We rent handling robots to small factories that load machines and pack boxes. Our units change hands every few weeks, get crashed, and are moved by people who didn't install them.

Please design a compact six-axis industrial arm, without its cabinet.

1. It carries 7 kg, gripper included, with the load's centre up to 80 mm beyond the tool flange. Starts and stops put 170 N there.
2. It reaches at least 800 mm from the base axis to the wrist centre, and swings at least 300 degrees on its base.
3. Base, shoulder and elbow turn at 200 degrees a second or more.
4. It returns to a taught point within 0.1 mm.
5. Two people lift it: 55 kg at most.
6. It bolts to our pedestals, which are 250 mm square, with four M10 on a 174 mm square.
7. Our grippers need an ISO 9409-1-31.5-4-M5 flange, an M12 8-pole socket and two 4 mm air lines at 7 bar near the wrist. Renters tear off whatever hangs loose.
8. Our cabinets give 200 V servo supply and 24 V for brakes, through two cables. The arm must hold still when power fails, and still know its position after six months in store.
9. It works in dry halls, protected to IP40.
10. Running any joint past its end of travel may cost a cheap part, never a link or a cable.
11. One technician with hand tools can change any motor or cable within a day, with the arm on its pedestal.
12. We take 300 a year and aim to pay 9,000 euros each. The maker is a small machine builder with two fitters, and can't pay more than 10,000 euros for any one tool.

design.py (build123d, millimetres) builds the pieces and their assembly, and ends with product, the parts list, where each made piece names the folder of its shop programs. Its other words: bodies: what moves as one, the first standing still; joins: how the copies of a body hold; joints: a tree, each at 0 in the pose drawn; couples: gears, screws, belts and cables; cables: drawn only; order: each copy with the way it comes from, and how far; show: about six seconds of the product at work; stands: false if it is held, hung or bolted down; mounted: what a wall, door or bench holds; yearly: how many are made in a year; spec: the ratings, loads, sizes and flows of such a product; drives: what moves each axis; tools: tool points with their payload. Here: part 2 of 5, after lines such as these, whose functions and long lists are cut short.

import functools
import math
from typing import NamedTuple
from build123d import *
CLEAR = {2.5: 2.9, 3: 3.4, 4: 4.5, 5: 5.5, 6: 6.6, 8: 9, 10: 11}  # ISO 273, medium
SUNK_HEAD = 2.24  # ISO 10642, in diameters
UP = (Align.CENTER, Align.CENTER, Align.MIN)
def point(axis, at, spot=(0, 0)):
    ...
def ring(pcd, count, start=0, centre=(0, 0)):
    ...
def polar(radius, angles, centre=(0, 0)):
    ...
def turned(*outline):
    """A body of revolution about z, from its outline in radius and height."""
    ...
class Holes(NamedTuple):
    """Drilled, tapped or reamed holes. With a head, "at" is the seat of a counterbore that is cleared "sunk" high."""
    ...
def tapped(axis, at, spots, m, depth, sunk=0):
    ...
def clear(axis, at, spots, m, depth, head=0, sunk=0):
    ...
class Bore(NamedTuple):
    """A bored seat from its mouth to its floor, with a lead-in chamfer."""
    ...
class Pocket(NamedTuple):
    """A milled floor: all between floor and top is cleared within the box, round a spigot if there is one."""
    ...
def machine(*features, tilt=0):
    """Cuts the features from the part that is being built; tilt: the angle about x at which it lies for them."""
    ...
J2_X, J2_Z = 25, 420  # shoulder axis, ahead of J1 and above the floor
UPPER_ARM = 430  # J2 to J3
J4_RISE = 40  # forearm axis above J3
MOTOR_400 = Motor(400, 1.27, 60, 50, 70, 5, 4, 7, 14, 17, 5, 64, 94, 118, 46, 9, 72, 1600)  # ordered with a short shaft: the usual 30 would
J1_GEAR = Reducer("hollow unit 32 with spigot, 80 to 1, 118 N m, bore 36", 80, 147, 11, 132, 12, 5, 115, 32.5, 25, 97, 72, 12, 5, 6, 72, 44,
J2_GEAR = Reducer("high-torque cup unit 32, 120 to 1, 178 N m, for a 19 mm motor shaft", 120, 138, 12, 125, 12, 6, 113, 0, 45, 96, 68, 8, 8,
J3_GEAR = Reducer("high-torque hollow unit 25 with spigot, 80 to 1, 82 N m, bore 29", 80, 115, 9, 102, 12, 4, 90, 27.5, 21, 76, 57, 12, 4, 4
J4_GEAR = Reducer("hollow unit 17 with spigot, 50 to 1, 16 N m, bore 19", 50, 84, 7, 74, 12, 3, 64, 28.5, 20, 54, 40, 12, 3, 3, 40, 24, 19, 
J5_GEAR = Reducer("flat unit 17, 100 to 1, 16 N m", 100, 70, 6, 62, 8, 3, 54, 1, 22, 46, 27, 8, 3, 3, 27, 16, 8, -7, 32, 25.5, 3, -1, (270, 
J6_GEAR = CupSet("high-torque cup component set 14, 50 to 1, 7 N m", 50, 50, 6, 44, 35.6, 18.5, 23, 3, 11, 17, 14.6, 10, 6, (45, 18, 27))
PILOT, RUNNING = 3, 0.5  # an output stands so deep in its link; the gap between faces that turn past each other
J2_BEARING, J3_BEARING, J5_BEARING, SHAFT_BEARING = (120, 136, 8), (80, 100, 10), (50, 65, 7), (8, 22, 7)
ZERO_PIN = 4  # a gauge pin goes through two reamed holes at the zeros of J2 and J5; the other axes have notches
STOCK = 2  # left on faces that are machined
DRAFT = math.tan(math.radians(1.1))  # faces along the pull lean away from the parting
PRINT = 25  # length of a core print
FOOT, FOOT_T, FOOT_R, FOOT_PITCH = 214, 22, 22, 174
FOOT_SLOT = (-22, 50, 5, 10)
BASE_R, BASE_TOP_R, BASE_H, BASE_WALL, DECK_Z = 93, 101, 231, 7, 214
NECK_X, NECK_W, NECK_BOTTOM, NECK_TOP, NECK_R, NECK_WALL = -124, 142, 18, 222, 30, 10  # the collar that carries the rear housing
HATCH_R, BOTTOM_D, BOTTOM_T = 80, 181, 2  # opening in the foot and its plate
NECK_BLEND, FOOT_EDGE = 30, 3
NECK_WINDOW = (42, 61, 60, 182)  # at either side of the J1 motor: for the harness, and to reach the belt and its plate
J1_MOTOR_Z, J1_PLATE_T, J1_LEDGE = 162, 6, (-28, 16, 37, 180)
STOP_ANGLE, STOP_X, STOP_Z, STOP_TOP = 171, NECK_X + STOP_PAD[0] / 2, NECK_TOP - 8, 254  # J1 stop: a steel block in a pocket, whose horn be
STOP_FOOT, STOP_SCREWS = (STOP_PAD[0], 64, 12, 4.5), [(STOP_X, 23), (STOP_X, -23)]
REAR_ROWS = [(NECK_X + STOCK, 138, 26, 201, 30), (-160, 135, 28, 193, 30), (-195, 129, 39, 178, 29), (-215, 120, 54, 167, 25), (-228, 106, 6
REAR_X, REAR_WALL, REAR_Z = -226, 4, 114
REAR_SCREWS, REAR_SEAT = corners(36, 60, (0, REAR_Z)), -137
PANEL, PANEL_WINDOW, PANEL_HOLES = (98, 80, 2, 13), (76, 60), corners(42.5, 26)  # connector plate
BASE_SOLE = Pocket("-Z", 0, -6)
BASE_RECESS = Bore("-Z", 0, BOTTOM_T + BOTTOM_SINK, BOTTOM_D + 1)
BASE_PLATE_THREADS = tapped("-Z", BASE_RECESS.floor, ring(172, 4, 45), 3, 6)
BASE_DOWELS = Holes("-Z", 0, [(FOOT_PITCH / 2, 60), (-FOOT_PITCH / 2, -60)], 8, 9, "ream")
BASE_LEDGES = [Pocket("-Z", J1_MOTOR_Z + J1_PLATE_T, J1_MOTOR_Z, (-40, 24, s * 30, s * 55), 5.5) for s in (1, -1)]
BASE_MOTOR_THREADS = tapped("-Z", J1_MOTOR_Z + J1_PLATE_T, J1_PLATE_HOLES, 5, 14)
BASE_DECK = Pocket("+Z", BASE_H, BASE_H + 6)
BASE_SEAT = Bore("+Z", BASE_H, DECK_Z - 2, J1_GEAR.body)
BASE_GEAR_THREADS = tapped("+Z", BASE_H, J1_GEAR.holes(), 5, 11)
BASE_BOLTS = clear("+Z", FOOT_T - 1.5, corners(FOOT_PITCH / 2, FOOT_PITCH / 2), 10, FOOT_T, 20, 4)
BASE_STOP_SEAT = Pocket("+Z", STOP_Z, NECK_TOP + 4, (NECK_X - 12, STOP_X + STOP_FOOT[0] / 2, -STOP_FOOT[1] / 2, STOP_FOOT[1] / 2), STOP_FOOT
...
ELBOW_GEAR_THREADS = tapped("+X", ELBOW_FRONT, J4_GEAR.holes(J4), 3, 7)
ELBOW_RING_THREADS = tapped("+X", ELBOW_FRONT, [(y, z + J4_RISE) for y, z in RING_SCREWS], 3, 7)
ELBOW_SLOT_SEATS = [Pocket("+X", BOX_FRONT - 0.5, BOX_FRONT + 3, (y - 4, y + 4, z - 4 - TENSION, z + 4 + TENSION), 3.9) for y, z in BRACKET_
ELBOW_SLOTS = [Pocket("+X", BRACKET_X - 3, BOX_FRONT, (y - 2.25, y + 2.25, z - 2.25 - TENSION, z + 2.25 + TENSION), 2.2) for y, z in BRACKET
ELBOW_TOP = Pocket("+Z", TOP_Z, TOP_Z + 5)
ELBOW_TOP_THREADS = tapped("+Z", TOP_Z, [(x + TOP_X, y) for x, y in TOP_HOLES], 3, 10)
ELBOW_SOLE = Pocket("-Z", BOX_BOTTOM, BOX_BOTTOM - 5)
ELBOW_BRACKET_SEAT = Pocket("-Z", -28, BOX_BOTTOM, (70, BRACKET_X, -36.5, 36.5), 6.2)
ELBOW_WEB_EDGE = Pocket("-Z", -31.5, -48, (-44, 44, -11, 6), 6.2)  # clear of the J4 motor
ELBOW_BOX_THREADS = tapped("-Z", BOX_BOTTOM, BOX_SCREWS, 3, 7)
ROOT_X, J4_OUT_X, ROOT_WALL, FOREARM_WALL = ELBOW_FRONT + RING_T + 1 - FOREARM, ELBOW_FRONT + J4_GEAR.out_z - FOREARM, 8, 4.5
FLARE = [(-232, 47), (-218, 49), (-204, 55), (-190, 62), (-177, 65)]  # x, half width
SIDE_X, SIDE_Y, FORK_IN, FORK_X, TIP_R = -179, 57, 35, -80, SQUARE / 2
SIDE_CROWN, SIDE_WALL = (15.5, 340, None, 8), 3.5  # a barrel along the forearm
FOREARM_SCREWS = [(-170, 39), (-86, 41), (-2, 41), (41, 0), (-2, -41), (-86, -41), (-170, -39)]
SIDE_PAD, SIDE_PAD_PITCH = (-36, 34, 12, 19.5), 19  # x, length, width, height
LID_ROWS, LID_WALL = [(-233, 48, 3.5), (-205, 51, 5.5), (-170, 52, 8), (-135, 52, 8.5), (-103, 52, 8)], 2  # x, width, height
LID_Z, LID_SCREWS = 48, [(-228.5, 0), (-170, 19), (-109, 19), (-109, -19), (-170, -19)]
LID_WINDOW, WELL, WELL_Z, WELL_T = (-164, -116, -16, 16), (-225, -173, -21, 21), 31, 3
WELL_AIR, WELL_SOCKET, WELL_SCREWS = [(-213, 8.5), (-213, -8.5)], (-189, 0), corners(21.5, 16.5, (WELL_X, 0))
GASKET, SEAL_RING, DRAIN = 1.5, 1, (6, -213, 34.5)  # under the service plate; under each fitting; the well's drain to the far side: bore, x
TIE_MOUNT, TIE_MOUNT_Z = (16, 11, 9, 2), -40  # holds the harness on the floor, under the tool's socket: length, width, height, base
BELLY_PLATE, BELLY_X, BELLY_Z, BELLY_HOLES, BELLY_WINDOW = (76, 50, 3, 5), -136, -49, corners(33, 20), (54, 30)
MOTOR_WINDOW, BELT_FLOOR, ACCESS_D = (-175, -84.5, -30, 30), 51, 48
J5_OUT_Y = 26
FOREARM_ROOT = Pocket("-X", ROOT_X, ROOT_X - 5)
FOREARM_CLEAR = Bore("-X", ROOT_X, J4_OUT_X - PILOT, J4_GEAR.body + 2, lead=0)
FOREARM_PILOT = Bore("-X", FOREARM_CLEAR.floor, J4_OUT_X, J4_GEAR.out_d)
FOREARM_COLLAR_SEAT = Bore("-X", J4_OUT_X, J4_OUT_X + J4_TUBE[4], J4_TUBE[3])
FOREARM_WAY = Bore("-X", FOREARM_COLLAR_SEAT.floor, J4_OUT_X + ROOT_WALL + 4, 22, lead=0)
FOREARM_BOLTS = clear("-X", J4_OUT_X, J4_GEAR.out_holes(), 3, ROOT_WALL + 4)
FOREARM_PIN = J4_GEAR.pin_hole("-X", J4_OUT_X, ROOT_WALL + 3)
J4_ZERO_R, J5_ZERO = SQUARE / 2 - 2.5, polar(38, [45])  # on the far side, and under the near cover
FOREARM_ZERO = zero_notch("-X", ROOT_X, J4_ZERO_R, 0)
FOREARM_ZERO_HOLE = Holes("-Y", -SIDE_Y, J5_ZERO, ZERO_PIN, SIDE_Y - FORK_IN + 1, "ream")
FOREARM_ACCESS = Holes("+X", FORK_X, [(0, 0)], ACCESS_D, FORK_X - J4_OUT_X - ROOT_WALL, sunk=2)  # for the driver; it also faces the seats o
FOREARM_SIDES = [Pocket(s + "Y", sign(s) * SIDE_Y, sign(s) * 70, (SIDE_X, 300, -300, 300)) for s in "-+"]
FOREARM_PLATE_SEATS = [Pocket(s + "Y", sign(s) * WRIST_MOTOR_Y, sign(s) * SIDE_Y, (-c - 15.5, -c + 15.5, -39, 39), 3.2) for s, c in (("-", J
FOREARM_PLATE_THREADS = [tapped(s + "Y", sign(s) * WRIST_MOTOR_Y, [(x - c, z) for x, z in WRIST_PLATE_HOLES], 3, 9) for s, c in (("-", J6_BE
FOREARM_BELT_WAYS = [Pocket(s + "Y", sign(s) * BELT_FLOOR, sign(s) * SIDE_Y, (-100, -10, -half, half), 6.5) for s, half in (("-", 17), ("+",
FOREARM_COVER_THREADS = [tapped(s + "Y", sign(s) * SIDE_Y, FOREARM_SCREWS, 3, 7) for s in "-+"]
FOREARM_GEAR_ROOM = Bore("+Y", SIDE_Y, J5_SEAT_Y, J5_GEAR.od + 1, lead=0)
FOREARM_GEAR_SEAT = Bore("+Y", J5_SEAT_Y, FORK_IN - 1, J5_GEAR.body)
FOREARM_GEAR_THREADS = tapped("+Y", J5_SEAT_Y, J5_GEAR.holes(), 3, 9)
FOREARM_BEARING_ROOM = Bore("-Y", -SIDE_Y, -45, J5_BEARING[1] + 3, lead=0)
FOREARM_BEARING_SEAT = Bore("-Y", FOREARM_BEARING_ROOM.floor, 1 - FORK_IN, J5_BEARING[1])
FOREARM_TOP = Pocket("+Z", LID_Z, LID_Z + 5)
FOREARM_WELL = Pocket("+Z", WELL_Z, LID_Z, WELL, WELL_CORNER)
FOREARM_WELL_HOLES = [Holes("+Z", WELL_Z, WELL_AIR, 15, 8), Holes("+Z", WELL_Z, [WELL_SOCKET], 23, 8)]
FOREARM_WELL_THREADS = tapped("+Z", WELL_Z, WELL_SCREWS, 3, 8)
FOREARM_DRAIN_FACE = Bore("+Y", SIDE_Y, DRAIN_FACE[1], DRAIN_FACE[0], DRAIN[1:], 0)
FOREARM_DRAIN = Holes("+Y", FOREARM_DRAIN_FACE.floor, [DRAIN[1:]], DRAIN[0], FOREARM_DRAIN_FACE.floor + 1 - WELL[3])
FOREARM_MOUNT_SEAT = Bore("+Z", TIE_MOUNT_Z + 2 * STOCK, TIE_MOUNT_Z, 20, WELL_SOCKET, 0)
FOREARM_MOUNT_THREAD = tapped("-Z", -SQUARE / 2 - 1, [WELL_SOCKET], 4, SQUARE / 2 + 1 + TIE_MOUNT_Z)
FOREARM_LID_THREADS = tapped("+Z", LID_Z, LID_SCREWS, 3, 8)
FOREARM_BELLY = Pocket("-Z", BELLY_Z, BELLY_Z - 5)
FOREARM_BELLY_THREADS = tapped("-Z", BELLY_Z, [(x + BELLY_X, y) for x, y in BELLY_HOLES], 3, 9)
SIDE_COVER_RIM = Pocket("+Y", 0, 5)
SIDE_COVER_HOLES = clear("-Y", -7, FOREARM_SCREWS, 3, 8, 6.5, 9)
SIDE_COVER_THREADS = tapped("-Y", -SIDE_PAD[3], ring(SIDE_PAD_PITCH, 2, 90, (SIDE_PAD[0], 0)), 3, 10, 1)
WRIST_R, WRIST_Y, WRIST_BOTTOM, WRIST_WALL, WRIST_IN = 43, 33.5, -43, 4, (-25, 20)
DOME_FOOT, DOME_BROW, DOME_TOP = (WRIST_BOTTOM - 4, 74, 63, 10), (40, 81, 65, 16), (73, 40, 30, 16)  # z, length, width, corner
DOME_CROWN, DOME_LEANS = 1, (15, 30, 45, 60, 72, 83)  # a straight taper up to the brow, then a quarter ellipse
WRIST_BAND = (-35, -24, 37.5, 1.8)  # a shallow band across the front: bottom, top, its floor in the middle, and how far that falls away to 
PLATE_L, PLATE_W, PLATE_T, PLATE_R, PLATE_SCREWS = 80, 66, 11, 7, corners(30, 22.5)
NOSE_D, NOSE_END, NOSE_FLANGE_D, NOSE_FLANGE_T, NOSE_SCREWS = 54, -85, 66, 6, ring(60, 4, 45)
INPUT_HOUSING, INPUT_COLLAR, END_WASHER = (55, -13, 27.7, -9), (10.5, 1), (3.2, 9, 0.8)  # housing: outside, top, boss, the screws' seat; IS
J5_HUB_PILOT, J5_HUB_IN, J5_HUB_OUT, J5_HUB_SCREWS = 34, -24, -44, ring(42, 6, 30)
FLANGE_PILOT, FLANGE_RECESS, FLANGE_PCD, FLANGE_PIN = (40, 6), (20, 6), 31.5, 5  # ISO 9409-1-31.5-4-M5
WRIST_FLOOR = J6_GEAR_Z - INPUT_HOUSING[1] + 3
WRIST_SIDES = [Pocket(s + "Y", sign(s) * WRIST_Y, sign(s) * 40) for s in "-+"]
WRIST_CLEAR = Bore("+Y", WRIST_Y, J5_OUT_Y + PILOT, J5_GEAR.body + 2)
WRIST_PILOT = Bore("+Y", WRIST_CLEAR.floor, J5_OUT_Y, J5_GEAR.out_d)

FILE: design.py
WRIST_BOLTS = clear("+Y", J5_OUT_Y, J5_GEAR.out_holes(), 3, 12)
WRIST_PIN = J5_GEAR.pin_hole("+Y", J5_OUT_Y, 11)
WRIST_ZERO_HOLE = Holes("-Y", -WRIST_Y, J5_ZERO, ZERO_PIN, 5, "ream")
WRIST_HUB_SEAT = Bore("-Y", -WRIST_Y, WRIST_IN[0] + 2, J5_HUB_PILOT)
WRIST_HEAD_FACE = Bore("-Y", WRIST_IN[1] - 4, WRIST_IN[1], J5_HUB_PILOT - 0.5, lead=0)
WRIST_HUB_THREADS = tapped("-Y", -WRIST_Y, J5_HUB_SCREWS, 3, 10)
WRIST_SOLE = Pocket("-Z", WRIST_BOTTOM, WRIST_BOTTOM - 6)
WRIST_GEAR_SEAT = Bore("-Z", WRIST_BOTTOM, WRIST_FLOOR + 0.5, INPUT_HOUSING[0])
WRIST_PLATE_THREADS = tapped("-Z", WRIST_BOTTOM, PLATE_SCREWS, 4, 8)
PLATE_SEAT = Bore("-Z", 0, PLATE_T + 1, J6_GEAR.od)
PLATE_HOLES = [clear("-Z", 5, PLATE_SCREWS, 4, 7, 7.5, 5), clear("+Z", PLATE_T - 4, NOSE_SCREWS, 3, 8, 6, 4)]
FLANGE_THREADS = tapped("-Z", 0, ring(FLANGE_PCD, 4, 45), 5, 6.5)
FLANGE_PIN_HOLE = Holes("-Z", 0, [(FLANGE_PCD / 2, 0)], FLANGE_PIN, 6, "ream")


# ================================================================ planes and plain bodies
def across(y):
    """A side view, in x and z, at that y."""
    return Plane.XZ.offset(-y)


def along(x):
    """An end view, in y and z, at that x."""
    return Plane.YZ.offset(x)


def level(z):
    """A plan view at that height."""
    return Plane.XY.offset(z)


def span(axis, a, b, radius, centre=(0, 0), taper=0):
    """A cylinder from a to b along X, Y or Z, or a cone that narrows toward b."""
    plane = Plane(point(axis, a, centre), z_dir=point(axis, b - a))
    return Solid.make_cone(radius, radius - taper * abs(b - a), abs(b - a), plane) if taper else Solid.make_cylinder(radius, abs(b - a), plane)


def block(x0, x1, y0, y1, z0, z1):
    (x0, x1), (y0, y1), (z0, z1) = sorted((x0, x1)), sorted((y0, y1)), sorted((z0, z1))
    return Solid.make_box(x1 - x0, y1 - y0, z1 - z0, Plane((x0, y0, z0)))


def slab(axis, a, b, u0, u1, v0, v1, radius, taper=0):
    """A block from a to b along X, Y or Z with the edges along that axis rounded; with taper it narrows toward b."""
    plane, less = {"X": along, "Y": across, "Z": level}[axis], taper * abs(b - a)
    with BuildPart() as part:
        for at, inset in [(a, 0), (b, less)] if taper else [(a, 0)]:
            with BuildSketch(plane(at)):
                with Locations(((u0 + u1) / 2, (v0 + v1) / 2)):
                    RectangleRounded(abs(u1 - u0) - 2 * inset, abs(v1 - v0) - 2 * inset, radius - inset)
        loft(ruled=True) if taper else extrude(amount=(a - b) if axis == "Y" else (b - a))
    return part.part


def drafted(pull, x0, x1, y0, y1, z0, z1):
    """A block that is largest on the parting through the origin, and tapers both ways along the pull."""
    with BuildPart() as part:
        ends, plane, (u0, u1) = ((x0, x1), along, (y0, y1)) if pull == "X" else ((y0, y1), across, (x0, x1))
        for at in (ends[0], 0, ends[1]):
            with BuildSketch(plane(at)):
                with Locations(((u0 + u1) / 2, (z0 + z1) / 2)):
                    Rectangle(abs(u1 - u0) - 2 * DRAFT * abs(at), abs(z1 - z0) - 2 * DRAFT * abs(at))
        loft(ruled=True)
    return part.part


def about(size, centre=(0, 0)):
    """The bounds of a rectangle of that length and width."""
    return centre[0] - size[0] / 2, centre[0] + size[0] / 2, centre[1] - size[1] / 2, centre[1] + size[1] / 2


# ================================================================ the skin
def neck_section(x, half):
    with BuildSketch(along(x)) as section:
        Polygon((0, NECK_TOP + 1), (-half, NECK_TOP), (-half, NECK_BOTTOM), (0, NECK_BOTTOM - 1.5), (half, NECK_BOTTOM), (half, NECK_TOP), align=None)
        fillet([v for v in vertices() if abs(v.X) > 1 and v.Y > 100], NECK_R)
        fillet([v for v in vertices() if abs(v.X) > 1 and v.Y < 100], 12)
    return section.sketch


@functools.cache
def base_skin():
    half = FOOT / 2
    with BuildPart() as foot:
        with BuildSketch(level(-STOCK - 3)):
            Polygon((half + 1, 0), (half - 1, half), (1 - half, half), (-half - 1, 0), (1 - half, -half), (half - 1, -half), align=None)
            fillet([v for v in vertices() if abs(v.Y) > 1], FOOT_R)
        extrude(amount=FOOT_T + 10)
        add(drafted("Y", -FOOT, FOOT, -half - 1, half + 1, -2 * STOCK, FOOT_T + 1), mode=Mode.INTERSECT)
        split(bisect_by=Plane.XZ)
        fillet([e for e in edges() if e.bounding_box().min.Z > FOOT_T / 2 and abs(e.center().Y) > 1], FOOT_EDGE)
        mirror(about=Plane.XZ)
    with BuildPart() as neck:  # its sides run out into the drum
        y, reach = NECK_W / 2 + NECK_BLEND, BASE_R + NECK_BLEND - 0.2
        x, sweep = -math.sqrt(reach**2 - y**2), math.acos(y / reach)
        loft([neck_section(x + NECK_BLEND * math.sin(k * sweep / 4), y - NECK_BLEND * math.cos(k * sweep / 4)) for k in range(5)])
        extrude(neck_section(x, NECK_W / 2), amount=NECK_X - 2 * STOCK - x)
    with BuildPart() as skin:
        with BuildSketch(Plane.XZ):
            with BuildLine():
                Polyline((BASE_R + 10, FOOT_T - 1.5), (BASE_R + 10, 10), (0, 10), (0, BASE_H + 2 * STOCK), (BASE_TOP_R, BASE_H + 2 * STOCK), (BASE_TOP_R, BASE_H - 5))
                Spline((BASE_TOP_R, BASE_H - 5), (BASE_R + 4, BASE_H - 22), (BASE_R, BASE_H - 55), tangents=[(-0.3, -1), (0, -1)])
                Line((BASE_R, BASE_H - 55), (BASE_R, FOOT_T + 12))
                TangentArc((BASE_R, FOOT_T + 12), (BASE_R + 10, FOOT_T - 1.5), tangent=(0, -1))
            make_face()
        revolve(axis=Axis.Z)
        add(foot.part)
        add(neck.part)
        add(drafted("Y", NECK_X - 3.4, FOOT, -half - 2, half + 2, -20, BASE_H + 3.6), mode=Mode.INTERSECT)
    return skin.part


@functools.cache
def rear_skin(wall=0):
    with BuildPart() as skin:
        for k, (x, width, bottom, top, corner) in enumerate(REAR_ROWS):
            lean = wall * (1 + 0.1 * k)
            with BuildSketch(along(x + (wall and (1, 0, 0, 2, 8)[k]))):
                with Locations((0, (bottom + top) / 2)):
                    RectangleRounded(width - 2 * wall, top - bottom - 2 * lean, corner - wall)
        loft()
    return skin.part


@functools.cache
def shoulder_plan(wall=0):
    """Round at the skirt and drawn out toward the lobes."""
    with BuildPart() as plan:
        for z, centre, length, width in SHOULDER_ROWS:
            with BuildSketch(level(z)):
                with Locations((centre, 0)):
                    Ellipse(length - wall + 0.01, width - wall)
        loft()
    return plan.part


@functools.cache
def shoulder_profile(wall=0):
    """Lobe, neck and scoops as seen from the side, falling away toward the covers."""
    with BuildPart() as profile:
        for y, inset in [(-y, inset) for y, inset in LOBE_TAPER[:0:-1]] + LOBE_TAPER:
            r, less = LOBE_R - inset - wall, inset + wall
            front = [(x - less * max(1 - k / 5, 0.3), z - less * (0, 0, 0.4, 0.8, 1, 1)[k]) for k, (x, z) in enumerate(SCOOP_FRONT)]
            back = [(x + less * max(1 - k / 5, 0.3), z - less * (0, 0, 0.4, 0.8, 1, 1)[k]) for k, (x, z) in enumerate(SCOOP_BACK)]
            with BuildSketch(across(y)):
                with BuildLine():
                    ThreePointArc((J2_X + r, J2_Z), (J2_X, J2_Z + r), (J2_X - r, J2_Z))
                    Spline((J2_X + r, J2_Z), (J2_X + r - 5, J2_Z - 28), *front, tangents=[(0, -1), (1, -0.2)])
                    Spline((J2_X - r, J2_Z), *back, tangents=[(0, -1), (-1, -0.2)])
                    Polyline(front[-1], (front[-1][0], 200), (back[-1][0], 200), back[-1])
                make_face()
        loft()
    return profile.part


@functools.cache
def shoulder_skin(wall=0):
    with BuildPart() as skin:
        add(shoulder_plan(wall))
        add(shoulder_profile(wall), mode=Mode.INTERSECT)
        if not wall:
            crease = [e for e in skin.edges() if e.bounding_box().min.Z > 270 and len({f.bounding_box().min.Z < 240 for f in skin.faces() if e in f.edges()}) == 2]
            fillet(crease, LOBE_EDGE)
    return skin.part


@functools.cache
def arm_profile(wall=0):
    """The upper arm from the side: barrel, waist and prong. Front and back are slightly convex."""
    with BuildPart() as profile:
        for y in (-ARM_SPAN, 0, ARM_SPAN):
            less = [wall + ARM_BULGE * abs(y) / ARM_SPAN * min(z / 150, 1) for z, _, _ in ARM_PROFILE]
            front = [(f - d, z) for (z, f, _), d in zip(ARM_PROFILE, less)]
            back = [(d - b, z) for (z, _, b), d in zip(ARM_PROFILE, less)]
            with BuildSketch(across(y)):
                with BuildLine():
                    ThreePointArc(front[0], (0, -front[0][0]), back[0])
                    Spline(*front, tangents=[(0, 1), (0, 1)])
                    Spline(*back, tangents=[(0, 1), (0, 1)])
                    ThreePointArc(front[-1], (0, UPPER_ARM + front[-1][0]), back[-1])
                make_face()
        loft()
    return profile.part


@functools.cache
def arm_plan(wall=0):
    """The upper arm from the front, with crowned sides."""
    with BuildPart() as plan:
        for z, half, crown in ARM_WIDTH:
            with BuildSketch(level(z)):
                with BuildLine():
                    for side in (1, -1):
                        ThreePointArc((90, side * (half - wall - crown)), (0, side * (half - wall)), (-90, side * (half - wall - crown)))
                        Line((side * 90, half - wall - crown), (side * 90, crown + wall - half))
                make_face()
        loft()
    return plan.part


def fork_gap(wall=0):
    """The room between the prongs, which opens to the front and the back."""
    with BuildPart() as gap:
        for x in (-100, 0, 100):
            half, bottom = PRONG_IN + wall + DRAFT * abs(x), CROTCH_Z + 3 - wall - abs(x) * 0.06
            with BuildSketch(along(x)):
                with BuildLine():
                    round_end = EllipticalCenterArc((0, bottom + CROTCH_DEPTH + wall), half, CROTCH_DEPTH + wall, start_angle=180, arc_size=180)
                    Polyline(round_end @ 1, (half, 600), (-half, 600), round_end @ 0)
                make_face()
        loft(ruled=True)
    return gap.part


def oval(plane, inset=0):
    """The egg-shaped outline of an elbow cover, about J3."""
    (r, _), (x1, z1), (x2, z2), (_, tip) = OVAL
    with BuildSketch(plane) as egg:
        with BuildLine():
            k, r, tip = (r - inset) / r, r - inset, tip + inset
            side = [(x1 * k, z1 * tip / OVAL[-1][1]), (x2 * k, z2 * tip / OVAL[-1][1])]
            ThreePointArc((r, 0), (0, r), (-r, 0))
            for s in (1, -1):
                Spline((s * r, 0), *[(s * x, z) for x, z in side], (0, tip), tangents=[(0, -1), (-s, 0)])
        make_face()
    return egg.sketch


@functools.cache
def arm_skin():
    """Body, both prongs and the pads of the oval covers."""
    with BuildPart() as valley:  # the Y-shaped panel down the front and the back
        for x in (-100, 0, 100):
            with BuildSketch(along(x)):
                with BuildLine():
                    right = [(half + 2 * DRAFT * abs(x), z) for z, half in VALLEY]
                    left = [(-y, z) for y, z in right]
                    for edge in (right, left):
                        Line(*edge[:2])
                        Spline(*edge[1:], tangents=[(0, 1), (math.copysign(0.2, edge[0][0]), 1)])
                    Line(right[0], left[0])
                    Line(right[-1], left[-1])
                make_face()
        loft(ruled=True)
        add(arm_profile(VALLEY_DEPTH), mode=Mode.SUBTRACT)
        add(span("Y", -70, 70, BARREL_R - VALLEY_DEPTH), mode=Mode.SUBTRACT)
    with BuildPart() as skin:
        add(arm_profile())
        add(arm_plan(), mode=Mode.INTERSECT)
        fillet([e for e in skin.edges() if e.bounding_box().max.Y < -40 or e.bounding_box().min.Y > 40], ARM_EDGE)
        add(span("Y", -70, 70, BARREL_R) & drafted("X", -99, 99, -BARREL_Y - 3.2, BARREL_Y + 3.2, -99, 99))
        add(valley.part, mode=Mode.SUBTRACT)
        with BuildPart():
            extrude(oval(across(-110).shift_origin((0, -110, UPPER_ARM)), 0.5), amount=-220)
            add(drafted("X", -99, 99, -OVAL_Y - 3, OVAL_Y + 3, 0, 600), mode=Mode.INTERSECT)
        add(fork_gap(), mode=Mode.SUBTRACT)
    return skin.part


def square(plane, half_width=SQUARE / 2, wall=0, draft=DRAFT):
    """The chamfered square of the elbow's nose and the forearm."""
    y, z, c = half_width - wall, SQUARE / 2 - wall, SQUARE_CHAMFER - 0.6 * wall
    ridge = [(0, z + draft * (y - c))] if draft else []
    top = [(y, z - c), (y - c, z), *ridge, (c - y, z), (-y, z - c)]
    with BuildSketch(plane) as section:
        Polygon(*top, *[(-u, -v) for u, v in top], align=None)
        fillet([v for v in vertices() if abs(v.X) > 1], 7 - wall / 2)
    return section.sketch


@functools.cache
def elbow_skin(wall=0):
    top = J4_RISE + SQUARE / 2
    with BuildPart() as nose:
        extrude(square(along(-50).shift_origin((-50, 0, J4_RISE)), wall=wall), amount=ELBOW_FRONT + 56)
        with BuildPart(mode=Mode.INTERSECT):  # the back slopes down to the barrel
            for y in (-50, 0, 50):
                with BuildSketch(across(y)):
                    less = wall + abs(y) / 8
                    Polygon((-50 + less, -20), (200, -20), (200, top + 25 - less), (32 + less, top + 25 - less), (-50 + less, 44 - less), align=None)
            loft()
    with BuildPart() as skin:
        add(span("Y", wall - ELBOW_Y, SQUARE / 2 - wall, ELBOW_R - wall) if wall else [span("Y", 0, s * (ELBOW_Y + STOCK), ELBOW_R + 0.6, taper=DRAFT) for s in (1, -1)])
        add(nose.part)
        with BuildSketch(level(BOX_BOTTOM - 6)):  # the motor box
            y = SQUARE / 2 - wall
            Polygon((BOX_FRONT - wall + DRAFT * y, 0), (BOX_FRONT - wall, y), (BOX_BACK + wall, y), (BOX_BACK + wall - DRAFT * y, 0), (BOX_BACK + wall, -y), (BOX_FRONT - wall, -y), align=None)
            fillet([v for v in vertices() if abs(v.Y) > 1], BOX_R - wall)
        extrude(amount=16 - BOX_BOTTOM)
        add(drafted("Y", -99, ELBOW_FRONT + 2.6, -60, 60, BOX_BOTTOM - 2.6, 120), mode=Mode.INTERSECT)
    return skin.part


def stadium(plane, inset=0, back=SIDE_X + 0.5, corner=12.5):
    """The outline of a forearm cover: square at the back, round about J5."""
    r, x = TIP_R - 0.5 - inset, back + inset
    with BuildSketch(plane) as outline:
        with BuildLine():
            Polyline((0, r), (x, r), (x, -r), (0, -r))
            ThreePointArc((0, -r), (r, 0), (0, r))
        make_face()
        fillet(vertices().sort_by(Axis.X)[:2], corner - max(inset, 0))
    return outline.sketch


@functools.cache
def forearm_skin():
    with BuildPart() as skin:
        loft([square(along(x), half) for x, half in [(ROOT_X - 6, SQUARE / 2), *[(x, SQUARE / 2) for x in (-295, -278, -262, -247)], *FLARE]])
        with BuildPart():
            for y in (-SIDE_Y - STOCK, 0, SIDE_Y + STOCK):
                add(stadium(across(y), DRAFT * (abs(y) - SIDE_Y) - 0.5, SIDE_X - 4, 2))
            loft(ruled=True)
    return skin.part


@functools.cache
def wrist_skin(wall=0):
    rows = [(0, *[foot + (brow - foot) * k / 8 for foot, brow in zip(DOME_FOOT, DOME_BROW)]) for k in range(9)]
    for lean in map(math.radians, DOME_LEANS):
        section = [top + (brow - top) * math.cos(lean) for brow, top in zip(DOME_BROW[1:], DOME_TOP[1:])]
        rows.append((lean, DOME_BROW[0] + (DOME_TOP[0] - DOME_BROW[0]) * math.sin(lean), *section))
    with BuildPart() as skin:
        for lean, z, length, width, corner in rows:
            with BuildSketch(level(z - wall * math.sin(lean))):
                inset = wall * math.cos(lean)
                x, y = length / 2 - inset, width / 2 - inset
                with BuildLine():
                    for s in (1, -1):
                        ThreePointArc((s * (x - DOME_CROWN), y), (s * (x + DOME_CROWN), 0), (s * (x - DOME_CROWN), -y))
                        Line((x - DOME_CROWN, s * y), (DOME_CROWN - x, s * y))
                make_face()
                fillet(vertices(), corner - inset)
        loft()
    return skin.part


# ================================================================ castings: the outside with its stock, the core with its prints, the machined piece
def boss(axis, a, b, spot, angle, r_a, r_b, reach=16):
    """A tapered screw boss from a to b, run out toward the wall that lies at that angle."""
    plane = {"X": along, "Y": across}[axis]
    with BuildPart() as part:
        for at, r in ((a, r_a), (b, r_b)):
            with BuildSketch(plane(at)):
                with Locations(*polar(reach / 2, [angle], spot)):
                    SlotCenterToCenter(reach, 2 * r, rotation=angle)
        loft(ruled=True)
    return part.part


def heading(spot, centre=(0, 0)):
    return math.degrees(math.atan2(spot[1] - centre[1], spot[0] - centre[0]))


@functools.cache
def base_outside():
    with BuildPart() as outside:
        add(base_skin())
        for s in (1, -1):
            add(slab("Y", s * (FOOT / 2 + 2), s * (FOOT / 2 - 2.5), *FOOT_SLOT, 2.4, DRAFT), mode=Mode.SUBTRACT)
    return outside.part


@functools.cache
def base_core():
    inside, neck, bore = BASE_R - BASE_WALL, NECK_W / 2 - BASE_WALL, J1_GEAR.body / 2 - STOCK
    with BuildPart() as core:
        with BuildSketch(Plane.XZ):
            with BuildLine():
                Polyline((0, -PRINT - 5), (HATCH_R, -PRINT - 5), (HATCH_R, 14), (inside, 22), (inside, BASE_H - 50), (inside + 5, DECK_Z), (bore, DECK_Z), (bore, BASE_H + PRINT + 5), (0, BASE_H + PRINT + 5), close=True)
            make_face()
            fillet(vertices().sort_by(Axis.X)[-1], 6)
        revolve(axis=Axis.Z)
        add(slab("X", NECK_X + NECK_WALL, -30, -neck, neck, NECK_BOTTOM + 9, DECK_Z - 1, 18))
        add(slab("Z", STOP_Z - 22, DECK_Z + 5, NECK_X - 8, STOP_X + 10, -STOP_FOOT[1] / 2 - 3, STOP_FOOT[1] / 2 + 3, 6), mode=Mode.SUBTRACT)
        for s in (1, -1):
            add(slab("Y", s * J1_LEDGE[2], s * BASE_R, *J1_LEDGE[:2], J1_MOTOR_Z + J1_PLATE_T - STOCK, J1_LEDGE[3], 3), mode=Mode.SUBTRACT)
            add(slab("X", NECK_X - 6, NECK_X + NECK_WALL + 2, s * NECK_WINDOW[0], s * NECK_WINDOW[1], *NECK_WINDOW[2:], 8))
        add(block(NECK_X - STOCK, NECK_X - 40, -64, 64, 40, NECK_TOP) & drafted("Y", NECK_X - PRINT - 5, 0, -63, 63, NECK_WINDOW[2] - 4, NECK_WINDOW[3] + 4))
        add(drafted("Y", -200, 200, -100, 100, -PRINT, BASE_H + PRINT), mode=Mode.INTERSECT)
    return core.part


def make_base():
    with BuildPart() as base:
        add(base_outside())
        add(base_core(), mode=Mode.SUBTRACT)
        machine(BASE_SOLE, BASE_RECESS, BASE_PLATE_THREADS, BASE_DOWELS, *BASE_LEDGES, BASE_MOTOR_THREADS)
        machine(BASE_DECK, BASE_SEAT, BASE_GEAR_THREADS, BASE_BOLTS, BASE_STOP_SEAT, BASE_STOP_THREADS, BASE_ZERO)
        machine(BASE_BACK, BASE_REAR_THREADS, BASE_POST_THREADS, BASE_EARTH_THREADS, BASE_JACK_HOLES)
    return base.part


@functools.cache
def rear_housing_core():
    with BuildPart() as core:
        add(rear_skin(REAR_WALL))
        for y, z in REAR_SCREWS:
            add(boss("X", NECK_X + 5, REAR_X, (y, z), math.copysign(90, z - REAR_Z), 7.5, 10, 24), mode=Mode.SUBTRACT)
        add(slab("X", REAR_X + 8, REAR_X - 14, *about(PANEL_WINDOW, (0, REAR_Z)), 12, 2 * DRAFT))
        add(slab("X", NECK_X, NECK_X + PRINT, *about((110, 110), (0, REAR_Z)), 15, 2 * DRAFT))
    return core.part


def make_rear_housing():
    with BuildPart() as housing:
        add(rear_skin())
        add(rear_housing_core(), mode=Mode.SUBTRACT)
        machine(REAR_RIM, REAR_FACE, *REAR_NOTCHES, REAR_HOLES, REAR_THREADS)
    return housing.part

@functools.cache
def shoulder_outside():
    with BuildPart() as lug:
        with BuildSketch(across(0)):
            Polygon(*LUG, align=None)
            fillet(vertices().filter_by(lambda v: v.X > 110), 3)
        extrude(amount=LUG_W / 2, taper=3)
        mirror(about=Plane.XZ)
    with BuildPart() as outside:
        add(shoulder_skin())
        add(drafted("Y", -200, 200, -140, 140, SKIRT_Z - 3.6, 600), mode=Mode.INTERSECT)
        for s in (1, -1):
            add(slab("Y", s * 140, s * (CHEEK_OUT + STOCK), -200, 200, LEDGE_Z + 1, 600, 8, DRAFT), mode=Mode.SUBTRACT)
        add(lug.part)
    return outside.part


@functools.cache
def shoulder_core():
    x, angle, length = FLOOR_BEVEL
    bevel = Pos(x, 0, FLOOR_Z) * Rot(0, angle, 0)
    with BuildPart() as room:
        add(shoulder_skin(SHOULDER_WALL))
        add(block(-200, 200, -62, 62, LEDGE_Z - 1, FLOOR_Z - SHOULDER_WALL), mode=Mode.INTERSECT)
        add(span("Z", SKIRT_Z, HUB_TOP + STOCK, 67), mode=Mode.SUBTRACT)
        add(bevel * block(-length, 2 * length, -CHEEK_OUT, CHEEK_OUT, -SHOULDER_WALL, length), mode=Mode.SUBTRACT)  # the wall follows the bevel
    with BuildPart() as core:
        add(room.part)
        add(slab("Y", -CHEEK_OUT - PRINT, CHEEK_OUT + PRINT, *SIDE_WINDOW, 10) & drafted("Y", SIDE_WINDOW[0] - 1.5, SIDE_WINDOW[1] + 1.5, -110, 110, SIDE_WINDOW[2] - 1.5, SIDE_WINDOW[3] + 1.5) & block(-99, 99, -90, 90, 200, 400))
        add(slab("Z", FLOOR_Z - 12, FLOOR_Z + 5, *FLOOR_WINDOW, 16))
        add(drafted("Y", -90, 140, -CHEEK_IN, CHEEK_IN, FLOOR_Z + 1.5, J2_Z + LOBE_R + PRINT))  # between the cheeks
        add(bevel * drafted("Y", -length / 2, length, -CHEEK_IN, CHEEK_IN, 0, length))
        add(span("Y", J2_OUT_Y - STOCK, CHEEK_IN + 1, 49, J2), mode=Mode.SUBTRACT)
        add(span("Y", -50, -CHEEK_OUT - PRINT, J2_HUB_D / 2 - STOCK + 0.4, J2, DRAFT))
    return core.part


@functools.cache
def skirt_core():
    """The hollow under the shoulder, over the J1 reducer."""
    top, step = J1_OUT_Z - STOCK, J1_OUT_Z - 6
    with BuildPart() as core:
        add(turned((0, top), (J1_GEAR.out_d / 2 - STOCK - 1, top), (J1_GEAR.out_d / 2 - STOCK, step), (SKIRT_IN - 4, step), (SKIRT_IN, step - 4), (SKIRT_IN, SKIRT_Z - 40), (0, SKIRT_Z - 40)))
        add(drafted("Y", -200, 200, -140, 140, SKIRT_Z - PRINT - 10, 600), mode=Mode.INTERSECT)
    return core.part


def make_shoulder():
    with BuildPart() as shoulder:
        add(shoulder_outside())
        add([shoulder_core(), skirt_core()], mode=Mode.SUBTRACT)
        machine(SHOULDER_SOLE, SHOULDER_CLEAR, SHOULDER_PILOT, SHOULDER_TUBE_SEAT, SHOULDER_BOLTS)
        machine(SHOULDER_FLOOR, SHOULDER_HUB_FACE, SHOULDER_TUBE_THREADS, SHOULDER_FLOOR_THREADS)
        machine(*SHOULDER_SIDES, *SHOULDER_COVER_THREADS, SHOULDER_HUB_SEAT, SHOULDER_HUB_THREADS, SHOULDER_CLAMP_THREADS)
        machine(SHOULDER_GEAR_FACE, SHOULDER_RING_SEAT, SHOULDER_GEAR_HOLES)
        machine(SHOULDER_SLOT, SHOULDER_PIN, SHOULDER_ZERO, SHOULDER_ZERO_HOLE, SHOULDER_EARTH_THREAD)
    return shoulder.part


@functools.cache
def shoulder_cover_outside(s):
    """The cover on the near (-1) or far (1) side."""
    if s > 0:
        return shoulder_cover_outside(-1).mirror(Plane.XZ)
    with BuildPart() as outside:
        add(shoulder_skin())
        add(slab("Y", STOCK - CHEEK_OUT, -140, -200, 200, LEDGE_Z + 0.6, 600, 8, DRAFT), mode=Mode.INTERSECT)
        add(slab("Y", 20 - PAD_Y, -PAD_Y, *about((PAD_L + 6, PAD_W + 6), (0, PAD_Z)), PAD_W / 2 + 2.9, 0.15))
    return outside.part


@functools.cache
def shoulder_cover_core(s):
    if s > 0:
        return shoulder_cover_core(-1).mirror(Plane.XZ)
    rim = STOCK - CHEEK_OUT
    with BuildPart() as core:
        add(shoulder_skin(COVER_WALL))
        add(slab("Y", rim + 1, -140, -200, 200, LEDGE_Z + COVER_WALL + 0.5, 600, 8, DRAFT), mode=Mode.INTERSECT)
        for (spots, length), wall in zip(COVER_SCREWS, (lambda spot: heading(spot, J2), lambda spot: 180 * (spot[0] < 0), lambda spot: -90)):
            seat = CHEEK_OUT + length - COVER_GRIP
            radii = (5, 5 + 4.3 * (seat + 15 + rim) / (seat + rim)) if length > 20 else (8, 11)
            add([boss("Y", rim + 2, -seat - 15, spot, wall(spot), *radii) for spot in spots], mode=Mode.SUBTRACT)
        add([span("Y", rim - 2, rim + PRINT, r, spot, 2 * DRAFT) for r, spot in ((56, J2), (32, (6, 318)))])
    return core.part


def shoulder_cover(s):
    rim, screws, threads = cover_cuts(s)
    with BuildPart() as cover:
        add(shoulder_cover_outside(s))
        add(shoulder_cover_core(s), mode=Mode.SUBTRACT)
        machine(rim, *screws, threads)
    return cover.part


def make_near_shoulder_cover():
    return shoulder_cover(-1)


def make_far_shoulder_cover():
    return shoulder_cover(1)


@functools.cache
def arm_room():
    """The inside of the arm and of both prongs, behind the rims of the oval covers."""
    with BuildPart() as room:
        add(arm_profile(ARM_WALL + VALLEY_DEPTH))
        add(arm_plan(ARM_WALL), mode=Mode.INTERSECT)
        add(block(-99, 99, -OVAL_RIM[1], OVAL_RIM[1], 40, 600), mode=Mode.INTERSECT)
        add(fork_gap(ARM_WALL - 0.5), mode=Mode.SUBTRACT)
    return room.part


def oval_window(s):
    with BuildPart() as window:
        loft([oval(across(s * y).shift_origin((0, s * y, UPPER_ARM)), OVAL_RIM[0] + DRAFT * (y - OVAL_Y)) for y in (OVAL_RIM[1] - 12, OVAL_Y + PRINT + 5)])
        add(drafted("X", -99, 99, -OVAL_Y - PRINT, OVAL_Y + PRINT, 0, 600), mode=Mode.INTERSECT)
    return window.part


def crotch_relief(wall=0):
    """The room that the forearm's root sweeps as it rolls, at the end of J3's range."""
    start, radius = CROTCH_RELIEF
    return Pos(0, 0, UPPER_ARM) * Rot(0, J3_DOWN, 0) * span("X", start - wall, 2 * start, radius + wall, (0, J4_RISE))


@functools.cache
def upper_arm_outside():
    x0, x1, z0, z1 = about(HATCH, (HATCH_MID[0], J3_MOTOR[1]))
    with BuildPart() as pad:  # for the motor hatch
        add(slab("Y", 50, 100, x0 - 1, x1 + 1, z0 - 1, z1 + 1, HATCH[3]))
        add(arm_plan(-4), mode=Mode.INTERSECT)
    with BuildPart() as outside:
        add(arm_skin())
        with BuildPart(mode=Mode.SUBTRACT):  # what the side piece takes
            for x in (-100, 0, 100):
                with BuildSketch(along(x)):
                    less = STOCK + 0.8 - DRAFT * abs(x)
                    Polygon((SPLIT_Y - less, SPLIT_BOTTOM + less), (SPLIT_Y - less, STUB_TOP + less), (0, STUB_TOP + less), (0, 600), (-150, 600), (-150, SPLIT_BOTTOM + less), align=None)
            loft(ruled=True)
        add(crotch_relief(), mode=Mode.SUBTRACT)
        add(pad.part)
        add(span("Y", 0, PRONG_IN + 4, J3_BOSS_R, J3) & drafted("X", -99, 99, J3_SEAT_Y - 3, 99, 0, 600))
    return outside.part


@functools.cache
def upper_arm_core():
    x, z = J3_MOTOR
    with BuildPart() as core:
        add(arm_room())
        add(crotch_relief(ARM_WALL), mode=Mode.SUBTRACT)
        add(block(-99, 99, SPLIT_Y + 6, -120, SPLIT_BOTTOM - 30, 600), mode=Mode.SUBTRACT)
        add(block(-99, 99, -45, -120, STUB_TOP - 35, 600), mode=Mode.SUBTRACT)
        add([span("Y", J2_WEB_Y, 70, BARREL_R - 8), span("Y", -44, -70, BARREL_R - 6)], mode=Mode.SUBTRACT)
        add([span("Y", SPLIT_Y, -46, 8, spot) for spot in SIDE_SCREWS[1][0]], mode=Mode.SUBTRACT)
        add([block(-99, 99, J3_MOTOR_Y - 12, 70, z - 56, z - 33), block(-25, 20, J3_MOTOR_Y - 12, J3_MOTOR_Y + STOCK, z + 33, z + 60)], mode=Mode.SUBTRACT)  # seats of the J3 motor plate
        add(span("Y", 0, PRONG_IN + 5.5, J3_BOSS_R, J3), mode=Mode.SUBTRACT)
        with BuildPart():  # the barrel, and the prints at its ends
            add(Rot(-90, 0, 0) * turned((0, -99), (64, -99), (64, -44), (72, -44), (BARREL_R - 9, -41), (BARREL_R - 9, J2_WEB_Y - 3), (72, J2_WEB_Y), (55.5, J2_WEB_Y), (55.5, J2_SEAT_Y + STOCK), (J2_GEAR.od / 2 - STOCK, J2_SEAT_Y + STOCK), (J2_GEAR.od / 2 - STOCK, 99), (0, 99)))
            add(drafted("X", -99, 99, -BARREL_Y - PRINT - 3, BARREL_Y + PRINT + 3, -99, 99), mode=Mode.INTERSECT)
        with BuildPart():  # room beside the J3 belt
            add(block(-BELT_LANE[0], BELT_LANE[0], PRONG_IN + LANE_WALL, PRONG_IN + 12, *BELT_LANE[1:]))
            add([fork_gap(LANE_WALL), crotch_relief(ARM_WALL)], mode=Mode.SUBTRACT)
        add(span("Y", -10, PRONG_IN + 12, J3_GEAR.body / 2 - STOCK, J3) & drafted("X", -99, 99, 0, 99, 0, 600))
        add(oval_window(1))
        with BuildPart():  # the way in for the J3 motor, and the way out for the harness
            add(slab("Y", 30, 120, x - 31.5, x + 31.5, z - 32.5, z + 32.5, 7))
            add(slab("Y", 30, 120, x - 13, x + 13, z - 44, z, 5))
            add(slab("Y", J3_MOTOR_Y + STOCK, 120, x - 30, x + 30, z - 46, z + 46.5, 5))
            add(drafted("X", -99, 99, 0, 110, 0, 600), mode=Mode.INTERSECT)
        with BuildPart():
            add(slab("Y", -50.5, -99, *SPLIT_WINDOW, 8))
            add(span("Y", -45, -99, MOTOR_400.cap / 2 + 2.5, J3_MOTOR))
            add(drafted("X", -99, 99, SPLIT_Y - PRINT, 0, 0, 600), mode=Mode.INTERSECT)
    return core.part


def make_upper_arm():
    with BuildPart() as arm:
        add(upper_arm_outside())
        add(upper_arm_core(), mode=Mode.SUBTRACT)
        machine(*ARM_BARREL_ENDS, ARM_GEAR_SEAT, ARM_GEAR_THREADS, ARM_BEARING_SEAT, ARM_ZERO_HOLE)
        machine(ARM_PRONG_FACE, ARM_OVAL_THREADS, ARM_MOTOR_SEAT, ARM_MOTOR_THREADS)
        machine(ARM_SPLIT, ARM_STUB, ARM_SIDE_THREADS, ARM_DOWEL, ARM_BOSS_FACE, ARM_ELBOW_SEAT, ARM_ELBOW_THREADS)
        machine(ARM_HATCH_FACE, ARM_HATCH_THREADS, tilt=HATCH_TILT)
    return arm.part


@functools.cache
def side_piece_outside():
    with BuildPart() as outside:
        add(arm_skin())
        with BuildPart(mode=Mode.INTERSECT):
            for x in (-100, 0, 100):
                with BuildSketch(along(x)):
                    more = STOCK + 0.8 - DRAFT * abs(x)
                    Polygon((SPLIT_Y + more, SPLIT_BOTTOM - more), (SPLIT_Y + more, STUB_TOP - more), (0, STUB_TOP - more), (0, 600), (-150, 600), (-150, SPLIT_BOTTOM - more), align=None)
            loft(ruled=True)
    return outside.part


@functools.cache
def side_piece_core():
    with BuildPart() as core:
        add(arm_room())
        add(block(-99, 99, -56, -120, SPLIT_WINDOW[2], 600), mode=Mode.INTERSECT)
        add(block(-99, 99, 0, SPLIT_Y - 7, SPLIT_WINDOW[2] - 5, STUB_TOP + 6), mode=Mode.SUBTRACT)
        add([span("Y", -50, -110, SIDE_SINK / 2 + 4, spot) for spot in SIDE_SCREWS[0][0]], mode=Mode.SUBTRACT)
        add(span("Y", -40, SIDE_BEARING_SEAT.floor - 4, J3_BEARING[1] / 2 + 7, J3), mode=Mode.SUBTRACT)
        add([span("Y", -50, SIDE_CLAMP_Y - STOCK, 5.5, spot) for spot in SIDE_CLAMP_THREADS.spots], mode=Mode.SUBTRACT)
        add(slab("Y", -50, SIDE_CLAMP_Y - STOCK, *about((CLAMP[0], 5), SIDE_CLAMP), 1), mode=Mode.SUBTRACT)  # the harness is clamped on this rib
        add(span("Y", -15, -75, J3_BEARING[1] / 2 - 3, J3) & drafted("X", -99, 99, -99, -PRINT, 0, 600))
        add(slab("Y", -25, SPLIT_Y - 10, *SPLIT_WINDOW[:2], SPLIT_WINDOW[2] + 0.5, SPLIT_WINDOW[3], 8) & drafted("X", -99, 99, -99, SPLIT_Y + PRINT, 0, 600))
        add(slab("Y", SPLIT_Y - 2.5, SPLIT_Y - 10, -27, 20, SPLIT_WINDOW[3] - 10, STUB_TOP - 22, 6))  # the harness turns up here
        add(oval_window(-1))
    return core.part


def make_side_piece():
    with BuildPart() as piece:
        add(side_piece_outside())
        add(side_piece_core(), mode=Mode.SUBTRACT)
        machine(SIDE_SPLIT, SIDE_END, SIDE_RELIEF, SIDE_SLOT, SIDE_HUB_FACE, SIDE_BEARING_SEAT, SIDE_ZERO)
        machine(SIDE_FACE, SIDE_OVAL_THREADS, *SIDE_HOLES, SIDE_CLAMP_FACE, SIDE_CLAMP_THREADS)
    return piece.part


def crowned(outline, crown, wall=0):
    """A shallow cover on y = 0 that looks along -y, with stock on its rim; with a wall, the room in it."""
    height, radius, middle, edge = crown
    with BuildPart() as cover:
        loft([outline(across(y), wall - 2 * DRAFT * y) for y in (STOCK + bool(wall), -height - 1)], ruled=True)
        if middle is None:
            add(span("X", -250, 100, radius - wall, (radius - height, 0)).rotate(Axis((0, radius - height, 0), (1, 0, 0)), 90), mode=Mode.INTERSECT)
        else:
            add(Pos(0, radius - height, middle) * Solid.make_sphere(radius - wall), mode=Mode.INTERSECT)
        fillet(cover.faces().sort_by(Axis.Y)[0].edges(), edge - wall)
    return cover.part


@functools.cache
def oval_cover_outside():
    return crowned(oval, OVAL_CROWN)


@functools.cache
def oval_cover_core():
    with BuildPart() as core:
        add(crowned(oval, OVAL_CROWN, OVAL_WALL))
        add([boss("Y", 4, -15, spot, heading(spot), 6, 6.5) for spot in OVAL_SCREWS], mode=Mode.SUBTRACT)
        add(slab("Y", 0, PRINT, -32, 32, -85, 38, 25, 2 * DRAFT))
    return core.part


def make_oval_cover():
    with BuildPart() as cover:
        add(oval_cover_outside())
        add(oval_cover_core(), mode=Mode.SUBTRACT)
        machine(OVAL_RIM_FACE, OVAL_HOLES)
    return cover.part


@functools.cache
def elbow_outside():
    with BuildPart() as outside:
        add(elbow_skin())
        for s in (1, -1):
            add(span("Y", s * (SQUARE / 2 - 3), s * (ELBOW_Y + STOCK), ELBOW_R - 1, (ELBOW_RIM_X + 1, 0), DRAFT))
            add(span("Z", BOX_BOTTOM - 1, BOX_RIB[1], BOX_R, (BOX_FRONT - BOX_R - 0.2, s * (SQUARE / 2 + BOX_RIB[0] - BOX_R))))
        add(span("Y", -ELBOW_Y, ELBOW_SPIGOT_END.floor - STOCK, J3_BEARING[0] / 2 + 4.5, taper=0.15))
        add(slab("Z", TOP_Z - 15, TOP_Z + 6, *about((TOP_PLATE[0] + 1, TOP_PLATE[1]), (TOP_X, 0)), TOP_PLATE[3]) & drafted("Y", *about(TOP_PLATE, (TOP_X, 0))[:2], -99, 99, 0, TOP_Z + 2.2))
    return outside.part


@functools.cache
def elbow_core():
    y = SQUARE / 2 - ELBOW_WALL
    with BuildPart() as web:  # carries the J3 output
        with BuildSketch(across(J3_OUT_Y + PILOT + STOCK)):
            Circle(J3_WEB_R)
            Polygon((-99, -33), (0, -33), (12, 40), (12, 99), (-99, 99), align=None)
            with Locations((0, -33)):
                Rectangle(300, 100, align=(Align.CENTER, Align.MAX), mode=Mode.SUBTRACT)
        extrude(amount=J3_OUT_Y - J3_WEB_Y + PILOT + 2 * STOCK)
        add(span("Y", J3_OUT_Y + STOCK, y, J3_GEAR.out_d / 2 - STOCK), mode=Mode.SUBTRACT)
    with BuildPart() as core:
        add(elbow_skin(ELBOW_WALL))
        add(block(ELBOW_FRONT - NOSE_WALL, 200, -99, 99, -99, 200), mode=Mode.SUBTRACT)
        add([web.part, span("Y", ELBOW_SEAL_FACE.floor - 4, ELBOW_Y, V_RING_ROOM / 2 + 4)], mode=Mode.SUBTRACT)
        add([slab("Z", BOX_BOTTOM - 9, BOX_BOTTOM + 12, *about((20, 20), (x + math.copysign(5, x), v + math.copysign(5, v))), 5) for x, v in BOX_SCREWS], mode=Mode.SUBTRACT)
        add(block(BRACKET_X - 1.5, 99, -30, 30, -99, -30), mode=Mode.SUBTRACT)
        add(drafted("Y", BOX_BACK + 2, BOX_FRONT - 2, -y - 1, y + 1, BOX_BOTTOM - PRINT, 0) & block(-99, 99, -99, 99, BOX_BOTTOM - STOCK, -200))
        add(span("Y", -10, 15, J3_GEAR.shaft / 2))
        add(span("Y", ELBOW_FAR_BORE.floor, ELBOW_Y + PRINT, J3_BOSS_R + 0.2, taper=DRAFT))
        add(span("Y", 4 - y, ELBOW_SPIGOT_END.floor - PRINT, J3_SPIGOT_BORE / 2 + 0.6, taper=DRAFT))
        add(span("X", 80, 160, J4_GEAR.body / 2 - STOCK, J4) & drafted("Y", 0, ELBOW_FRONT + PRINT, -99, 99, -99, 99))
        add(slab("Z", TOP_Z - 14, TOP_Z + 40, *about(TOP_WINDOW, (TOP_X, 0)), 8) & drafted("Y", -99, 99, -99, 99, 0, TOP_Z + PRINT))
    return core.part


def make_elbow():
    with BuildPart() as elbow:
        add(elbow_outside())
        add(elbow_core(), mode=Mode.SUBTRACT)
        machine(ELBOW_FAR_FACE, ELBOW_SEAL_FACE, ELBOW_FAR_BORE, ELBOW_WEB_FACE, ELBOW_PILOT, ELBOW_WEB_BORE, ELBOW_BOLTS, ELBOW_PIN, ELBOW_PLUG_HOLES)
        machine(ELBOW_SPIGOT_END, ELBOW_SPIGOT, ELBOW_NEAR_FACE, ELBOW_HEAD_FACE, ELBOW_ZERO)
        chamfer(elbow.faces().sort_by(Axis.Y)[0].outer_wire().edges(), 0.5)
        machine(ELBOW_NOSE, ELBOW_GEAR_SEAT, ELBOW_GEAR_THREADS, ELBOW_RING_THREADS, *ELBOW_SLOT_SEATS, *ELBOW_SLOTS)
        machine(ELBOW_TOP, ELBOW_TOP_THREADS, ELBOW_SOLE, ELBOW_BRACKET_SEAT, ELBOW_WEB_EDGE, ELBOW_BOX_THREADS)
    return elbow.part


@functools.cache
def forearm_outside():
    with BuildPart() as outside:
        add(forearm_skin())
        add(slab("Z", 30, 60, LID_ROWS[0][0], LID_ROWS[-1][0], -26, 26, 6))
        add(slab("Z", -30, -60, *about(BELLY_PLATE, (BELLY_X, 0)), BELLY_PLATE[3]))
        add(drafted("Y", ROOT_X - 2.6, 99, -99, 99, BELLY_Z - 2.2, LID_Z + 2.2), mode=Mode.INTERSECT)
    return outside.part


@functools.cache
def forearm_core():
    with BuildPart() as core:
        rows = [(J4_OUT_X + ROOT_WALL + STOCK, SQUARE / 2), (-275, SQUARE / 2), (-252, SQUARE / 2), *FLARE[:3], (SIDE_X - 6, 58)]
        loft([square(along(x), half, FOREARM_WALL, 0) for x, half in rows])
        add(slab("X", SIDE_X - 8, MOTOR_WINDOW[1], -33, 33, FOREARM_WALL + 0.5 - TIP_R, TIP_R - FOREARM_WALL - 0.5, 6))
        for s in (1, -1):
            add(slab("Y", 0, s * (SIDE_Y + PRINT), MOTOR_WINDOW[0] - 1, MOTOR_WINDOW[1] + 0.4, MOTOR_WINDOW[2] - 1, MOTOR_WINDOW[3] + 1, 7, DRAFT))
            add(span("Y", s * 20, s * (SIDE_Y + PRINT), (J5_GEAR.body if s > 0 else J5_BEARING[1]) / 2 - 1.6, taper=DRAFT))
        add(slab("Z", WELL_Z - 6, 60, LID_ROWS[0][0] - 1, WELL[1] + 5, WELL[2] - 5, WELL[3] + 5, 3), mode=Mode.SUBTRACT)
        add(slab("Y", WELL[3], SIDE_Y, DRAIN[1] - 7, DRAIN[1] + 7, DRAIN[2] - 7, 60, 6), mode=Mode.SUBTRACT)
        add(span("Z", -60, TIE_MOUNT_Z + STOCK, 9.5, WELL_SOCKET), mode=Mode.SUBTRACT)
        add(slab("Z", WELL_Z + STOCK, LID_Z + 40, WELL[0] + STOCK, WELL[1] - STOCK, WELL[2] + STOCK, WELL[3] - STOCK, 5))
        add(slab("Z", 35, LID_Z + 40, *LID_WINDOW, 8))
        add(block(WELL[0], LID_WINDOW[1], -19, 19, LID_Z + 8, LID_Z + 40))
        add(slab("Z", -35, BELLY_Z - 40, *about(BELLY_WINDOW, (BELLY_X, 0)), 8))
        add(span("X", FORK_X - 10, FORK_X + 5, ACCESS_D / 2 - STOCK))
        add(drafted("Y", -99, TIP_R + PRINT, -FORK_IN, FORK_IN, -TIP_R - PRINT, TIP_R + PRINT) & slab("Z", -99, 99, FORK_X, 200, -FORK_IN, FORK_IN, 4))
        add(drafted("Y", -400, 200, -99, 99, -TIP_R - PRINT - 2, TIP_R + PRINT + 2), mode=Mode.INTERSECT)
    return core.part

def make_forearm():
    with BuildPart() as forearm:
        add(forearm_outside())
        add(forearm_core(), mode=Mode.SUBTRACT)
        machine(FOREARM_ROOT, FOREARM_CLEAR, FOREARM_PILOT, FOREARM_COLLAR_SEAT, FOREARM_WAY, FOREARM_BOLTS, FOREARM_PIN, FOREARM_ZERO, FOREARM_ACCESS)
        machine(*FOREARM_SIDES, *FOREARM_PLATE_SEATS, *FOREARM_PLATE_THREADS, *FOREARM_BELT_WAYS, *FOREARM_COVER_THREADS)
        machine(FOREARM_GEAR_ROOM, FOREARM_GEAR_SEAT, FOREARM_GEAR_THREADS, FOREARM_BEARING_ROOM, FOREARM_BEARING_SEAT, FOREARM_ZERO_HOLE)
        machine(FOREARM_TOP, FOREARM_WELL, *FOREARM_WELL_HOLES, FOREARM_WELL_THREADS, FOREARM_LID_THREADS, FOREARM_BELLY, FOREARM_BELLY_THREADS)
        machine(FOREARM_DRAIN_FACE, FOREARM_DRAIN, FOREARM_MOUNT_SEAT, FOREARM_MOUNT_THREAD)
    return forearm.part


@functools.cache
def forearm_cover_outside():
    x, length, width, height = SIDE_PAD
    with BuildPart() as outside:
        add(crowned(stadium, SIDE_CROWN))
        add(slab("Y", -12, -height, *about((width + 3, length + 3), (x, 0)), width / 2 + 1.4, 0.2))
    return outside.part


@functools.cache
def forearm_cover_core():
    with BuildPart() as core:
        add(crowned(stadium, SIDE_CROWN, SIDE_WALL))
        add([boss("Y", 4, -17, (u, z), heading((u if u > 0 else -40 * (u < -150), z)), 4.5, 6) for u, z in FOREARM_SCREWS], mode=Mode.SUBTRACT)
        add(slab("Y", 0, PRINT, SIDE_X + 18, 25, -30, 30, 20, 2 * DRAFT))
    return core.part


def make_forearm_cover():
    with BuildPart() as cover:
        add(forearm_cover_outside())
        add(forearm_cover_core(), mode=Mode.SUBTRACT)
        machine(SIDE_COVER_RIM, SIDE_COVER_HOLES, SIDE_COVER_THREADS)
    return cover.part


def wrist_band(wall=0):
    bottom, top, floor, fall = WRIST_BAND
    with BuildPart() as band:
        for y in (-WRIST_Y, 0, WRIST_Y):
            with BuildSketch(across(y)):
                x = floor - wall - fall * abs(y) / PLATE_SCREWS[0][1]
                Polygon((x, bottom), (x + 8, bottom - 6), (x + 8, top + 6), (x, top), align=None)
        loft(ruled=True)
    return band.part


@functools.cache
def wrist_outside():
    with BuildPart() as outside:
        add(wrist_skin())
        for s in (1, -1):
            add(span("Y", 0, s * (WRIST_Y + STOCK), WRIST_R + 0.5, taper=1.5 * DRAFT))
        add(wrist_band(), mode=Mode.SUBTRACT)
        add(drafted("Y", -99, 99, -99, 99, WRIST_BOTTOM - 2.6, DOME_TOP[0] - 0.3), mode=Mode.INTERSECT)
    return outside.part


@functools.cache
def wrist_core():
    with BuildPart() as core:
        add(wrist_skin(WRIST_WALL))
        add(block(-99, 99, -99, 99, -99, WRIST_FLOOR), mode=Mode.SUBTRACT)
        add([span("Y", WRIST_IN[1] - STOCK, 40, J5_GEAR.out_pcd / 2 + 7), span("Y", J5_OUT_Y - 4, 40, J5_GEAR.body / 2 + 5), span("Y", WRIST_IN[0], -40, 27)], mode=Mode.SUBTRACT)
        add([span("Y", WRIST_IN[0] + 1.5, -40, 7, J5_ZERO[0]), wrist_band(WRIST_WALL)], mode=Mode.SUBTRACT)
        add(span("Z", WRIST_FLOOR + 0.5, WRIST_BOTTOM - 40, INPUT_HOUSING[0] / 2 - STOCK) & drafted("Y", -99, 99, -99, 99, WRIST_BOTTOM - PRINT, 0))
        add(span("Y", -20, -WRIST_Y - PRINT, J5_HUB_PILOT / 2 - 1.6, taper=DRAFT))
    return core.part


def make_wrist():
    with BuildPart() as wrist:
        add(wrist_outside())
        add(wrist_core(), mode=Mode.SUBTRACT)
        machine(*WRIST_SIDES, WRIST_CLEAR, WRIST_PILOT, WRIST_BOLTS, WRIST_PIN, WRIST_HUB_SEAT, WRIST_HEAD_FACE, WRIST_HUB_THREADS, WRIST_ZERO_HOLE)
        machine(WRIST_SOLE, WRIST_GEAR_SEAT, WRIST_PLATE_THREADS)
    return wrist.part


# ================================================================ plates
def cover_plate(size, holes, m, sunk=False):
    length, width, thickness, corner = size
    with BuildPart() as plate:
        with BuildSketch():
            RectangleRounded(length, width, corner)
        extrude(amount=thickness)
        with Locations(level(thickness)):
            with Locations(*holes):
                CounterSinkHole(CLEAR[m] / 2, SUNK_HEAD * m / 2, counter_sink_angle=90) if sunk else Hole(CLEAR[m] / 2)
    return plate.part


def make_bottom_plate():
    with BuildPart() as plate:
        Cylinder(BOTTOM_D / 2, BOTTOM_T, align=UP)
        with Locations(*BASE_PLATE_THREADS.spots):
            Hole(CLEAR[3] / 2)
    return plate.part
